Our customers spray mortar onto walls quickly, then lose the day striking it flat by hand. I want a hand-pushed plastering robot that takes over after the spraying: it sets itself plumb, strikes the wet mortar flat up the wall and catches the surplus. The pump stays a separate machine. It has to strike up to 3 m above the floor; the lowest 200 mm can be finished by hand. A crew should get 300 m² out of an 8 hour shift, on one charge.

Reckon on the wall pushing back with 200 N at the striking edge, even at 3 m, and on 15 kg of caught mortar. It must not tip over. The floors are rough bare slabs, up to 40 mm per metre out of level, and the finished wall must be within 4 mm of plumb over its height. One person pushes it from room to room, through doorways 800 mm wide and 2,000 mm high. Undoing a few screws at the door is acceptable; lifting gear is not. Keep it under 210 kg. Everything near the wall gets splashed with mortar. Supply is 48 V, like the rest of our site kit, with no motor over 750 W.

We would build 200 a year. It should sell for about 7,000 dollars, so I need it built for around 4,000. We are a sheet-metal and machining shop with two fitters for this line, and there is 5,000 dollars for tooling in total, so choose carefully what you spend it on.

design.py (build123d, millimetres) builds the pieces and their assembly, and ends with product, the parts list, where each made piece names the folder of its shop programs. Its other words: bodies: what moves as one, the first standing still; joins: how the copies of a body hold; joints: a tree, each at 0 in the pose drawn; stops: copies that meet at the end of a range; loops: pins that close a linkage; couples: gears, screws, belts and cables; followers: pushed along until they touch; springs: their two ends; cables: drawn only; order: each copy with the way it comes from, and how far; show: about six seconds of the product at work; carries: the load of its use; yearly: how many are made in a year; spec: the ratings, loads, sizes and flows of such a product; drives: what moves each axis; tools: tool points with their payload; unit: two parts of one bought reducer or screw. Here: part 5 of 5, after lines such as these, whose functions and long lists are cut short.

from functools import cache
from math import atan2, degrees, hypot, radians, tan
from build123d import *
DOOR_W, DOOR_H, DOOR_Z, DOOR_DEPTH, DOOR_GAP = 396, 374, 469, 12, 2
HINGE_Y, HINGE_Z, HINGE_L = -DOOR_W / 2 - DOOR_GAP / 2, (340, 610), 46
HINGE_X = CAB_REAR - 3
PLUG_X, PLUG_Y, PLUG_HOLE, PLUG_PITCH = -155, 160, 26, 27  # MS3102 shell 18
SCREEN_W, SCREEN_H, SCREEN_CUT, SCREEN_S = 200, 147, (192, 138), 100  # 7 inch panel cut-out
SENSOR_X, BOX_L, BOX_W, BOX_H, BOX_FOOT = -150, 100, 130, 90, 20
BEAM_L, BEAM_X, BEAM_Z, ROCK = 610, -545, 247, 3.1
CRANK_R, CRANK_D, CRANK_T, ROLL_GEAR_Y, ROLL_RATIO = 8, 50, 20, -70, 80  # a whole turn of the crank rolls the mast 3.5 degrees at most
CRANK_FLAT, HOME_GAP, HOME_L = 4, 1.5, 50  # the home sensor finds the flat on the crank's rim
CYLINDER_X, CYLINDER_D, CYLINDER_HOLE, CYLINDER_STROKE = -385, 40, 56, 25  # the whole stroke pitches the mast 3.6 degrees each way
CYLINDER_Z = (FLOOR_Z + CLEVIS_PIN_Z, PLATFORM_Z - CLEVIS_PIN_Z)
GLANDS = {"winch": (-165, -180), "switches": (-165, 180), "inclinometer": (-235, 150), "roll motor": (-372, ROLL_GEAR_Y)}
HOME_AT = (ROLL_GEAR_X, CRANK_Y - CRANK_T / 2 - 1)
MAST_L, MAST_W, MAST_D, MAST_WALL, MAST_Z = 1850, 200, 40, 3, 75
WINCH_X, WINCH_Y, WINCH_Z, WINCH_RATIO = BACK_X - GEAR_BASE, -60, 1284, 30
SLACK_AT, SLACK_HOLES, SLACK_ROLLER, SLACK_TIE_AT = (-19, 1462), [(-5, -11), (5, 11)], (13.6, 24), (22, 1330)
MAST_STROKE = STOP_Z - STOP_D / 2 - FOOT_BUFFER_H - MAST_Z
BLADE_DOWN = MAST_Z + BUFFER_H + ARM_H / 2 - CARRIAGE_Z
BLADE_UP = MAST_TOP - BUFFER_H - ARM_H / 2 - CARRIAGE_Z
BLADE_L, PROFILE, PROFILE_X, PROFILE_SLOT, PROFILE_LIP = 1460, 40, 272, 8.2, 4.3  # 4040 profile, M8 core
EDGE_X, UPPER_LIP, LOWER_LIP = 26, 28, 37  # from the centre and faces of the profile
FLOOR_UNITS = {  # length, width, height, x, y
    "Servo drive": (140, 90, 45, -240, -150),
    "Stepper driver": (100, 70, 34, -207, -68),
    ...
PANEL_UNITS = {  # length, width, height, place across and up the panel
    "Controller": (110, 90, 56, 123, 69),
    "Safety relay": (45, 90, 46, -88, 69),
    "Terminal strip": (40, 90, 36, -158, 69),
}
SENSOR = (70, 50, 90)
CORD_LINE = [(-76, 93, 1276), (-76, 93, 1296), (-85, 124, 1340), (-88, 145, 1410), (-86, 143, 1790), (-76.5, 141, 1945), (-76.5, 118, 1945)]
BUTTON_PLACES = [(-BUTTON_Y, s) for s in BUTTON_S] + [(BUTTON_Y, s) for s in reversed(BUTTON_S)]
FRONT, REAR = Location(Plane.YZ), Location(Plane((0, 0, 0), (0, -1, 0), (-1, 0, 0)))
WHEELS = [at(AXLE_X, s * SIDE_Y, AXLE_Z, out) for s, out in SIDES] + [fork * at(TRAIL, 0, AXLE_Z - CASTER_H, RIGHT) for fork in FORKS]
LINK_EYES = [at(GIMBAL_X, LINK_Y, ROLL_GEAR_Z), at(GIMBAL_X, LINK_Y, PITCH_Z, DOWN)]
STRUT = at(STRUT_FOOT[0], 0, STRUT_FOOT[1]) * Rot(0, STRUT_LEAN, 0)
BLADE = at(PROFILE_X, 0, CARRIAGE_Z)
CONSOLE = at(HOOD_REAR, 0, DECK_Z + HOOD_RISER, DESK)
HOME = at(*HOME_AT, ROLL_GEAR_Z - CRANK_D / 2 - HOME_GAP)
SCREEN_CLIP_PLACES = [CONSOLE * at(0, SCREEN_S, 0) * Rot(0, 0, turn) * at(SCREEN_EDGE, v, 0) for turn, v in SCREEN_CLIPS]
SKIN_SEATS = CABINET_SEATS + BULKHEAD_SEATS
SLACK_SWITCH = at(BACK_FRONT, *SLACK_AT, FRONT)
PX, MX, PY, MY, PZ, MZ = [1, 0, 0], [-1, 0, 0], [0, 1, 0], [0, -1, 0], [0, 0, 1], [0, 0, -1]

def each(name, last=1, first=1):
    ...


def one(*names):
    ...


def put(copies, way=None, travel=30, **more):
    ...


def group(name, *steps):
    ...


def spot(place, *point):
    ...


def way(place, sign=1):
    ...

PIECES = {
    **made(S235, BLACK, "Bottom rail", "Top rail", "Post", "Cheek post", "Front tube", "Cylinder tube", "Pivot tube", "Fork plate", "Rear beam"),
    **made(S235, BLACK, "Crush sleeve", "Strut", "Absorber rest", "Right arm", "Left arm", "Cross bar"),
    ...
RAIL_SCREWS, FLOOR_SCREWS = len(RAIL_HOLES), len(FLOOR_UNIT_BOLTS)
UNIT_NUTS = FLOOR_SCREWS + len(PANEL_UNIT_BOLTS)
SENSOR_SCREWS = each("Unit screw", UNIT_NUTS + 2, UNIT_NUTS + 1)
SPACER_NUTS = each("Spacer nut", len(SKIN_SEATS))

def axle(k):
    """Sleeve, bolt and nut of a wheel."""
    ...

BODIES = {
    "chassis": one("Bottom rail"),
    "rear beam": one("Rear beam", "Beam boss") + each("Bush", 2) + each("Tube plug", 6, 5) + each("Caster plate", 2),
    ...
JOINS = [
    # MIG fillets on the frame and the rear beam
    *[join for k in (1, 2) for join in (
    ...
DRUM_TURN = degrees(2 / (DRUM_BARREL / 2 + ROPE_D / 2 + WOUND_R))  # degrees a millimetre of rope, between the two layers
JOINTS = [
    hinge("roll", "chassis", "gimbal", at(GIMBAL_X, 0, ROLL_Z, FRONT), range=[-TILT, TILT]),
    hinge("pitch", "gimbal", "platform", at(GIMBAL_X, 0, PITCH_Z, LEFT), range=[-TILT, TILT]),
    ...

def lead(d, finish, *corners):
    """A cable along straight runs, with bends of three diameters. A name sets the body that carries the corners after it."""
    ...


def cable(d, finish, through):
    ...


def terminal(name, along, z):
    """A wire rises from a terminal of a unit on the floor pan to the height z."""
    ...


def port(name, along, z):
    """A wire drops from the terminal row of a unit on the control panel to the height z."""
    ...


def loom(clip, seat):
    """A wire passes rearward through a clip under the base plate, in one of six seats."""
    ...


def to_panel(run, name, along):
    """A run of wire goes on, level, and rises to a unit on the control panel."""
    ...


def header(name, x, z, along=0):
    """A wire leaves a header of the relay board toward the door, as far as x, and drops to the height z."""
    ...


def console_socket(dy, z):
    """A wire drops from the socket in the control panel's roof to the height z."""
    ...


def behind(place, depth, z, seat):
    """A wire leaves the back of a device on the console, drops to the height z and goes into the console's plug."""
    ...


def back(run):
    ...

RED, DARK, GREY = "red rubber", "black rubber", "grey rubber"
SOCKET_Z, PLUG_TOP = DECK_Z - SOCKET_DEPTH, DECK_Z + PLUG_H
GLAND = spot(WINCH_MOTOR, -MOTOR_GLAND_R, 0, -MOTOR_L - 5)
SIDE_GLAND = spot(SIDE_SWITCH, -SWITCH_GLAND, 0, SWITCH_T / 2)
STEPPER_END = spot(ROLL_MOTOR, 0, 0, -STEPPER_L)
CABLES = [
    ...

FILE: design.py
    lead(4, RED, *terminal("Fuse block", 20, 345), (-365, -168, 345), (-436, -168, 345), *back(terminal("Charge socket", 4, 345))),
    lead(4, DARK, *terminal("Servo drive", 27, 426), (-444, -105, 426), *back(terminal("Charge socket", -4, 426))),
    lead(5, GREY, *terminal("Servo drive", -60, 352), *back(terminal("Brake resistor", 25, 352))),

    # Motors
    lead(10, DARK, *terminal("Servo drive", 14, 400), (*GLANDS["winch"], 470), (*GLANDS["winch"], 660), (PLUG_X, -PLUG_Y, 770), (PLUG_X, -PLUG_Y, SOCKET_Z)),
    # The winch's lead bows toward the back plate, with slack for full roll and pitch together
    cable(11, DARK, [
        ("chassis", Vector(PLUG_X, -PLUG_Y, PLUG_TOP), Vector(PZ)), ("platform", Vector(-109, -146, 974), Vector(0.8, 0.55, 0.33)),
        ("platform", Vector(-94, -83, 992), Vector(-0.47, 0.82, 0.33)), ("platform", Vector(GLAND), Vector(PZ))]),
    lead(7, DARK, *terminal("Stepper driver", -38, 445), (*GLANDS["roll motor"], 445), (*GLANDS["roll motor"], STEPPER_END[2]), STEPPER_END),
    lead(6, DARK, "cylinder barrel", (CYLINDER_X + 48, -22, 465), (CYLINDER_X + 48, -48, 465), "chassis", (-400, -48, 488), *back(header("cylinder", -474, 488))),

    # 24 V and signals
    lead(6, GREY, *to_panel([*terminal("Converter", -40, 506), (-255, 120, 506), *loom(2, 3), *loom(1, 3)], "Terminal strip", 0)),
    lead(4, GREY, *to_panel(port("Terminal strip", 14, 524), "Safety relay", -16)),
    lead(4, GREY, *to_panel(port("Terminal strip", 9, 497), "Controller", -48)),
    lead(4, GREY, *to_panel(header("supply", -464, 524), "Safety relay", -10)),
    lead(3, GREY, *to_panel(port("Safety relay", 16, 518), "Controller", -42)),
    lead(5, GREY, *to_panel(header("control", -484, 512), "Controller", -35)),
    lead(4, GREY, *terminal("Contactor", -4, 470), *to_panel(loom(0, 0), "Safety relay", 4)),
    lead(4, GREY, *terminal("Servo drive", -50, 465), *to_panel(loom(0, 5), "Safety relay", 10)),
    lead(4, GREY, *terminal("Servo drive", -40, 475), *loom(0, 1), *back(header("brake", -474, loom(0, 1)[1][2], 2.5))),
    lead(5, GREY, *terminal("Servo drive", -30, 485), *to_panel(loom(0, 3), "Controller", 14)),
    lead(4, GREY, *terminal("Stepper driver", -25, 480), *to_panel(loom(0, 2), "Controller", -2)),
    lead(4, GREY, spot(HOME, 0, 0, -HOME_L), (*HOME_AT, 490), *to_panel(loom(0, 4), "Controller", 6)),
    lead(5, GREY, "platform", (SENSOR_X - SENSOR[1] / 2, 0, 822), (GLANDS["inclinometer"][0], 0, 822), (*GLANDS["inclinometer"], 822), "chassis", (*GLANDS["inclinometer"], 700),
         (*GLANDS["inclinometer"], 502), *to_panel([*loom(2, 5), *loom(1, 5), (-448, 110, 503)], "Controller", 30)),
    lead(6, DARK, (PLUG_X, PLUG_Y, SOCKET_Z), (PLUG_X, PLUG_Y, 770), (*GLANDS["switches"], 660), (*GLANDS["switches"], 502),
         *to_panel([*loom(2, 1), *loom(1, 1), (-456, 100, 509)], "Controller", 40)),
    lead(6, DARK, (PLUG_X, PLUG_Y + 3, PLUG_TOP), (PLUG_X, PLUG_Y + 3, 1000), "platform", (-104, SIDE_GLAND[1], 1130), (-104, SIDE_GLAND[1], 1285), (*SIDE_GLAND[:2], 1285), SIDE_GLAND),
    # The coiled cord's tail has its slack in a bow under the tie
    lead(6, DARK, (PLUG_X, PLUG_Y - 3, PLUG_TOP), (PLUG_X, PLUG_Y - 3, 1000), "platform", (-104, 100, 1120), (-128, CORD_LINE[0][1], 1205), (*CORD_LINE[0][:2], 1245), CORD_LINE[0]),
    lead(4, DARK, (PLUG_X + 5, PLUG_Y, PLUG_TOP), (PLUG_X + 5, PLUG_Y, 1000), "platform", (-96, 108, 1130), (-96, 108, 1265), (-45, 108, 1265), (-45, SLACK_TIE_AT[0], 1265),
         (-44, SLACK_TIE_AT[0], 1310), (-44, SLACK_TIE_AT[0], 1360), (-46, SLACK_AT[0], 1420), spot(SLACK_SWITCH, 0, -14, 4)),

    # The console's loom ends in a plug, so that the cabinet lifts off. Its contacts: A, B 24 V and 0 V; C, D the screen's RS485;
    # E, F, G three push buttons; H the lamp; J, K reset; L, M and N, P the emergency stop's two channels; R the shield; S, T spare
    lead(6, GREY, *to_panel(console_socket(-7, 518), "Controller", -26)),
    lead(4, RED, *to_panel(console_socket(0, 508), "Safety relay", -3)),
    lead(3, GREY, *to_panel(console_socket(6, 492), "Terminal strip", -12)),
    lead(6, GREY, *behind((-40, SCREEN_S - 40), 30, 850, 0)),
    *[lead(3, GREY, *behind(place, 32, 850, seat)) for seat, place in enumerate(BUTTON_PLACES[:4], 1)],
    lead(4, RED, *behind(BUTTON_PLACES[4], 36, 850, 5)),
    lead(3, GREY, *behind(BUTTON_PLACES[5], 30, 850, 6)),
]

FACE, UNDER_FACE = way(CONSOLE), way(CONSOLE, -1)
ALONG_STRUT = way(STRUT)


def wheel_steps(k):
    place, (sleeve, bolt, lock) = WHEELS[k - 1], axle(k)
    return [put([f"Wheel centre-{k}", f"Tyre-{k}", sleeve], MZ, 130), put(bolt, way(place), 95), put(lock, way(place, -1), 22)]


# Frame, cabinet, door and sensor cover are each welded and coated before anything is fitted to them; the rope is reeved and the wires are laid last
ORDER = [
    put("Bottom rail-1"),
    put(["Front tube-1", "Cylinder tube", "Pivot tube"], PY),
    put("Bottom rail-2", PY),
    put(each("Post", 4) + each("Cheek post", 2), PZ),
    put(each("Top rail", 2), PZ),
    put("Front tube-2", PZ, 45),
    put(each("Fork plate", 4), MZ),
    put("Stub axle", MX, 50),
    put(each("Crush sleeve", 8), PZ, 45),
    *[put([name for name, seat in zip(SPACER_NUTS, SKIN_SEATS) if way(seat) == side], side, 14) for side in (MY, PY, PX, PZ)],
    put(each("Rivet nut", 4), PZ, 12), put("Battery pad-2", MZ, 10),
    put(each("Tube plug", 4), PX, 15),
    *wheel_steps(1), *wheel_steps(2),
    group("rear axle", put("Rear beam"), put("Beam boss", MX, 50), put(["Caster plate-1", "Caster fork-1"], MZ), put(["Caster plate-2", "Caster fork-2"], MZ),
          put("Bush-1", MX), put("Bush-2", PX), put("Tube plug-5", MY, 15), put("Tube plug-6", PY, 15), *wheel_steps(3), *wheel_steps(4)),
    put("@rear axle", MX, 260),
    put("Beam washer", MX, 10), put("Beam bolt", MX, 35),

    group("tray", put("Battery tray"), put(each("Tray post", 6), PZ, 16), put(each("Clamp nut", 2), MZ, 10)),
    group("pan", put("Floor pan"), put(each("Unit nut", FLOOR_SCREWS), MZ, 10), put("@tray", PZ), put(each("Tray screw", 6), MZ, 15)),
    put("@pan", path=[[0, 0, 10], [-400, 0, 0]]), put(each("Pan screw", 4), PZ, 15),
    put("Clevis-1", PZ, 60), put(each("Clevis bolt", 2), PZ, 100), put(each("Frame nut", 8, 7), MZ, 15),
    put(["Cylinder barrel", "Cylinder rod", *each("Cylinder ball", 2)], PZ, 60),
    put("Clevis pin-1", MX, 50), put("Pin clip-1", MY, 15),
    put(list(FLOOR_UNITS), PZ, 80), put(each("Unit screw", FLOOR_SCREWS), PZ, 15),
    put("Bulkhead", PZ, 290), put(each("Bulkhead screw", 6), PX, 20), put(each("Bulkhead screw", 8, 7), MY, 20), put(each("Bulkhead screw", 10, 9), PY, 20),

    group("roll drive", put(["Roll reducer case", "Roll worm", "Roll worm wheel", *each("Roll reducer seal", 2)]),
          put(["Reducer nut-1", "Reducer nut-3"], MY, 15), put(["Reducer nut-2", "Reducer nut-4"], PY, 15),
          put(["Roll motor stator", "Roll motor rotor"], MX), put(each("Roll motor screw", 4), MX, 110),
          group("keyed crank", put("Roll crank"), put("Key-1", MX, 10)), put("@keyed crank", MY, 70), put("End washer-1", PY, 10), put("End screw-1", PY, 15)),
    group("panel", put("Control panel"), put(each("Standoff", 4) + each("Unit nut", UNIT_NUTS, FLOOR_SCREWS + 1), PX, 12),
          put("Console socket", PZ, 20), put(each("Socket screw", 12, 9), PZ, 15), put(each("Socket nut", 12, 9), MZ, 10)),
    group("base", put("Base plate"), put("Home sensor", MZ, 40), put("Home nut", PZ, 20), put(each("Cable gland", 4), PZ, 12),
          put(each("Loom clip", 3), MZ, 10), put(each("Loom screw", 3), MZ, 15), put("Gimbal stand", PZ), put(each("Stand screw", 4), MZ, 40),
          put("@roll drive", PZ, 160), put(each("Reducer screw", 4), MZ, 30), put("@panel", MX), put(each("Panel screw", 4), MX, 15),
          put(list(PANEL_UNITS), MX, 70), put(each("Unit screw", UNIT_NUTS, FLOOR_SCREWS + 1), MX, 15), put("Relay board", MX, 70), put(each("Board screw", 4), MX, 10)),
    put("@base", PZ, 220), put("Cylinder grommet", PZ, 200), put(each("Base bolt", 6), PZ, 75),
    *[put([f"Frame nut-{k}" for k in range(first, 7, 2)], path=[[0, 0, -20], [0, s * 60, 0]]) for first, s in ((1, -1), (2, 1))],
    group("cross", put("Gimbal hub"), put("Bush-3", MX), put("Bush-4", PX), put("Pitch shaft", MY, 110), put("Gimbal set screw-3", PX, 22),
          put("Pitch sleeve-1", MY, 110), put("Pitch sleeve-2", PY, 70),
          put(["Pillow block-1", "Pillow insert-1"], MY, 80), put(["Pillow block-2", "Pillow insert-2"], PY, 50), put(each("Insert set screw", 2), MZ, 10)),
    group("table", put("Platform"), put("@cross", MZ), put(each("Platform washer", 4), MZ, 10), put(each("Pillow screw", 4), MZ, 40),
          put("Clevis-2", MZ), put(each("Clevis screw", 2), MZ, 70)),
    put("@table", PZ, 80), put("Roll pin", PX, 105), put(each("Gimbal set screw", 2), PY, 25),
    put("Clevis pin-2", MX, 50), put("Pin clip-2", MY, 15),
    group("roll link", put("Link rod"), put("Link nut-1", MZ), put("Link nut-2", PZ), put(["Link eye-1", "Link ball-1"], MZ), put(["Link eye-2", "Link ball-2"], PZ)),
    put(each("Link washer", 2), MY, 10), put("@roll link", MY), put(["Crank screw", "Link screw"], MY, 35),
    put("Mast shoe", PZ), put(each("Platform washer", 8, 5), PZ, 10), put(each("Shoe screw", 4), PZ, 45),
    put("Inclinometer", PZ), put(SENSOR_SCREWS, PZ, 15),
    put(each("Strut support", 2), PZ), put(each("Support screw", 4), PZ, 30), put("Strut eye-1", PZ, 60), put(each("Strut sleeve", 2), PZ, 40),
    put("Strut pin-1", MY, 115), put(each("Support clamp screw", 2), MX, 30), put("Strut nut-1", ALONG_STRUT, 50),
    put("Curtain", PX, 10), put(each("Curtain screw", 2), PX, 15),

    # The battery slides in along its tray, as it does through the doorway when it is changed
    put("Battery", MX, 400), group("clamp", put("Battery clamp"), put("Battery pad-1", PX, 10)), put("@clamp", MX, 90), put(each("Battery screw", 2), PZ, 15), put("Battery plug", MX, 20),

    group("cabinet", put("Rear panel"), put("Door jamb", PX), put("Right side", MY), put("Left side", PY), put("Deck", PZ, 60), put("Valance", PX), put("Rear valance", MX),
          put("Console hood", PZ), put("Console cheek-1", MY), put("Console cheek-2", PY),
          put(each("Hinge leaf", 2), MX, 10), put("Door gasket", MX, 25), put("Panel seal", PX, 10),
          group("hung door", put("Door"), put(each("Hinge wing", 2), MX, 10)),
          put("@hung door", MX, 30, turn={"at": [HINGE_X, HINGE_Y, DOOR_Z], "axis": PZ, "angle": 90}), put(each("Hinge pin", 2), PZ, 50),
          put(each("Clinch nut", 6, 3), MZ, 10), put(["Latch case", "Latch handle"], MX), put("Latch tongue", PX, 10), put(each("Latch screw", 3), PX, 12),
          put(each("Handle", 2), FACE), put(each("Handle strip", 2), UNDER_FACE, 10), put(each("Handle screw", 4), UNDER_FACE, 20), put(["Touch screen", "Screen glass"], FACE, 40),
          *[put(f"Screen clip-{k}", path=[[3.3 * v for v in FACE], [12 * v for v in way(clip * FRONT)], [60 * v for v in UNDER_FACE]]) for k, clip in enumerate(SCREEN_CLIP_PLACES, 1)],
          put(each("Screen screw", 4), UNDER_FACE, 25),
          put(each("Push button", 4) + ["Emergency stop button", "Pilot lamp"], FACE, 45), put(each("Panel nut", 6), UNDER_FACE, 40),
          put(each("Deck socket", 2), PZ, 20), put(each("Socket screw", 8), PZ, 15), put(each("Socket nut", 8), MZ, 10),
          group("cover", put("Console cover"), put(each("Clinch nut", 2), MZ, 10)), put("@cover", PX, 30), put(each("Cover screw", 2), PZ, 12)),
    put("@cabinet", path=[[0, 0, 2], [-6, 0, 0], [0, 0, 680]]), put(each("Cabinet screw", 4), MY, 20), put(each("Cabinet screw", 8, 5), PY, 20), put(each("Cabinet screw", 12, 9), PZ, 20),
    group("box", put("Sensor cover"), put("Sensor cover end-1", MX, 10), put("Sensor cover end-2", PX, 10)), put("@box", PZ, 60), put(each("Cover screw", 6, 3), PZ, 12),
    put("Strut", ALONG_STRUT, 240), put("Strut nut-2", ALONG_STRUT, 20), put("Strut eye-2", ALONG_STRUT, 50),

    group("back", put("Back plate"), put("Mast stop", PX), put("Stop screw", PX, 35),
          group("plate pulley", put(["Sheave-1", "Sheave race-1"]), put("Sheave axle", MY, 45)), put("@plate pulley", MX, 45), put(each("Sheave screw", 2), MX, 25),
          put(["Slack rope switch", "Cable tie-2"], PX), put(each("Slack switch screw", 2) + ["Tie screw-2"], PX, 20),
          put(each("Strut support", 4, 3), MX), put(each("Support screw", 8, 5), MX, 30), put("Absorber rest", MX, 45), put(each("Bracket screw", 2), MX, 25)),
    put("@back", PX, 130), put(each("Back plate screw", 4), PX, 40),
    put(each("Strut sleeve", 4, 3), MX, 40), put("Strut pin-2", MY, 115), put(each("Support clamp screw", 4, 3), PZ, 30),

    # The mast is built lying on the bench: its right rear rail is drawn up against the shoulder, and the left one set parallel from it
    group("foot", put("Foot plate"), put("Foot buffer", PZ, 10),
          group("foot pulley", put("Foot fork"), put(["Sheave-2", "Sheave race-2"], PZ, 45), put("Foot pin", MX)), put("@foot pulley", PZ), put(each("Foot fork screw", 2), MZ, 30)),
    group("head", put("Cap plate"), put(each("Head support", 2), MZ), put(each("Head support screw", 4), MZ, 25), put(["Sheave-3", "Sheave race-3"], MZ, 50),
          put("Head axle", MY, 50), put(each("Head clamp screw", 2), PX, 25), put("Shock absorber", PZ, 115), put("Absorber nut", MZ, 90),
          put(["Limit switch-2", "Ceiling switch lever"], MX), put(each("Ceiling switch screw", 2), MX, 40)),
    group("column", put("Mast"), put(each("Nut bar", 4), PZ, MAST_L + 10), put(each("Guide rail", 2), MX), put("Guide rail-3", MY), put("Guide rail-4", PY),
          put(each("Rail screw", 2 * RAIL_SCREWS), MX), put(each("Rail screw", 3 * RAIL_SCREWS, 2 * RAIL_SCREWS + 1), MY), put(each("Rail screw", 4 * RAIL_SCREWS, 3 * RAIL_SCREWS + 1), PY),
          *[put([f"Mast block-{k}", *each("Mast wiper", 2 * k, 2 * k - 1)], PZ, 800) for k in range(1, 7)],
          *[put([f"Carriage block-{k}", *each("Carriage wiper", 2 * k, 2 * k - 1)], PZ, 1300) for k in (1, 2)],
          put("@foot", MZ, 75), put(each("Mast end screw", 2), MZ, 40), put("@head", PZ, 100), put(each("Mast end screw", 4, 3), PZ, 40)),
    # It is stood up in front of the back plate and comes to rest on the absorber; the right blocks are tightened against their shoulder, the left ones after a trial run
    put("@column", PX, 120), put(each("Block screw", 24), MX, 30),

    group("angle", put("Switch angle"), put(each("Switch nut", 2), MY, 10)), put("@angle", MX, 45), put(each("Bracket screw", 4, 3), MX, 25),
    put(["Limit switch-1", "Mast switch lever"], PY), put(each("Mast switch screw", 2), PY, 35),
    group("winch", put(["Winch reducer case", "Winch worm", "Winch worm wheel", *each("Winch reducer seal", 2)]), put(["Winch motor stator", "Winch motor rotor"], MZ),
          put(each("Winch motor screw", 4), PZ, 35), put(each("Winch motor nut", 4), MZ, 15)),
    put("@winch", MY, 100), *[put([f"Winch bolt-{k}", f"Winch bolt-{k + 2}"], path=[[-11, 0, 0], [0, s * 20, 0]]) for k, s in ((1, -1), (2, 1))],
    group("keyed shaft", put("Drum shaft"), put(each("Key", 3, 2), MX, 10), put("End washer-3", PY, 10), put("End screw-3", PY, 15)),
    put("Drum", PY), put("@keyed shaft", PY, 125), put("End washer-2", MY, 10), put("End screw-2", MY, 15), put("Rope turns", in_place="wound"), put("Rope screw", PY, 15),

    # The arms go onto their blocks first, so that cross bar and blade beam are fitted to the width that the rails give
    put("Right arm", MY), put("Left arm", PY), put(each("Arm screw", 4), MY, 20), put(each("Arm screw", 8, 5), PY, 20),
    group("bar", put("Cross bar"), put(each("Carriage buffer", 2), MZ, 12), put(each("Carriage buffer", 4, 3), PZ, 12)),
    put("@bar", PZ, 100), put(each("Carriage shim", 2), PZ, 75), put(each("Bar screw", 3), MY, 25), put(each("Bar screw", 6, 4), PY, 25),
    put("Thimble", PX, 10), put("Anchor screw", PX, 25), put(each("Rope clip", 2) + ["Rope ferrule"], path=[[20, 0, 0], [0, 0, 140]]),
    group("blade", put("Blade beam"), put(each("Beam slot nut", 2), MY, 670), put(each("Beam slot nut", 4, 3), PY, 670),
          put(each("T-bolt", 7), PY, BLADE_L), put(each("Blade slot nut", 7), PY, BLADE_L), put("Lower blade", MZ), put(each("Blade screw", 7), MZ, 15)),
    put("@blade", PX), put(each("Tab washer", 4), MX, 10), put(each("Tab screw", 4), MX, 25), put("Trough", PZ, 70), put(each("Trough nut", 7), PZ, 20),
    put("Cable tie", MX, 15), put("Tie screw", MX, 15), put("Coiled cord", in_place="tied"), put(each("Deck plug", 2), PZ, 20),
    put("Console plug", path=[[0, 0, 20], [0, -138, 0], [420, 0, 0], [0, -120, 0]]),
]

product = {
    "name": "Wall plastering robot",
    "yearly": 200,
    "pieces": PIECES,
    "bodies": BODIES,
    "joins": JOINS,
    "joints": JOINTS,
    "stops": [
        {"joint": "mast lift", "at": 0, "between": one("Shock absorber", "Absorber rest")},
        {"joint": "mast lift", "at": MAST_STROKE, "between": one("Foot buffer", "Mast stop")},
        {"joint": "blade lift", "at": BLADE_DOWN, "between": one("Carriage buffer-1", "Foot plate")},
        {"joint": "blade lift", "at": BLADE_UP, "between": one("Carriage buffer-3", "Cap plate")},
        {"joint": "beam rock", "at": -ROCK, "between": one("Caster plate-1", "Bottom rail-1")},
        {"joint": "beam rock", "at": ROCK, "between": one("Caster plate-2", "Bottom rail-2")},
    ],
    "loops": [
        {"between": ["link", "gimbal"], "type": "ball", "at": spot(LINK_EYES[1]), "axis": PY},
        {"between": ["cylinder rod", "platform"], "type": "ball", "at": [CYLINDER_X, 0, CYLINDER_Z[1]], "axis": PX},
    ],
    "couples": [
        {"follows": "drum", "drive": "blade lift", "ratio": -DRUM_TURN, "cable": True},
        {"follows": "winch rotor", "drive": "drum", "ratio": WINCH_RATIO, "between": one("Winch worm", "Winch worm wheel"), "unit": True},
        {"follows": "roll rotor", "drive": "crank", "ratio": ROLL_RATIO, "between": one("Roll worm", "Roll worm wheel"), "unit": True},
    ],
    "followers": [{"joint": "switch lever", "between": one("Mast switch lever", "Foot plate"), "toward": -1}],
    "springs": [{"copy": "Coiled cord-1", "from": ["platform", list(CORD_LINE[0])], "to": ["mast", list(CORD_LINE[-1])]}],
    # Winch and roll drive are rated by their reducers, 20 and 12 N m; the drivers limit the motors to one and a half times that.
    "drives": [
        {"joint": "roll", "by": one("Roll motor stator", "Roll motor rotor"), "rated": 195, "peak": 290, "speed": 3},
        {"joint": "pitch", "by": one("Cylinder barrel", "Cylinder rod"), "rated": 600, "peak": 720, "speed": 2},
        # One winch drives and brakes both lifts: its rope raises the loaded carriage to the cap with 280 N, and then the mast with 660 N.
        # Screeding at 55 mm/s, with the drag of mortar, seals and sheaves, takes 820 N; the reducer's 20 N m give 847 N on the second layer
        {"joint": "blade lift", "by": one("Winch motor stator", "Winch motor rotor"), "rated": 830, "peak": 1240, "speed": 170, "brake": True},
    ],
    "tools": [{"on": "Trough-1", "at": spot(BLADE, EDGE_X - 1, 0, PROFILE / 2 + UPPER_LIP), "payload_kg": 15}],
    "carries": [{"on": ["Trough-1"], "newtons": 150}],
    "cables": CABLES,
    "order": ORDER,
    "show": [
        {"move": {"pitch": -2, "roll": 2, "blade lift": BLADE_DOWN}, "seconds": 1.2},
        {"move": {"pitch": 0, "roll": 0}, "seconds": 0.8},
        {"move": {"blade lift": BLADE_UP}, "seconds": 2, "steady": True},
        {"move": {"mast lift": MAST_STROKE}, "seconds": 1.4, "steady": True},
        {"move": {"pitch": -2}, "seconds": 0.5},
        {"move": {"mast lift": 0}, "seconds": 0.8},
        {"move": {"blade lift": 0, "pitch": 0}, "seconds": 0.8},
    ],
    "spec": {"grams": 187000, "volts": 48, "watts": 750, "run_hours": 8, "loads": [{"on": "Trough-1", "newtons": 200, "way": MX, "at": spot(BLADE, EDGE_X - 1, 0, PROFILE / 2 + UPPER_LIP)}]},
}
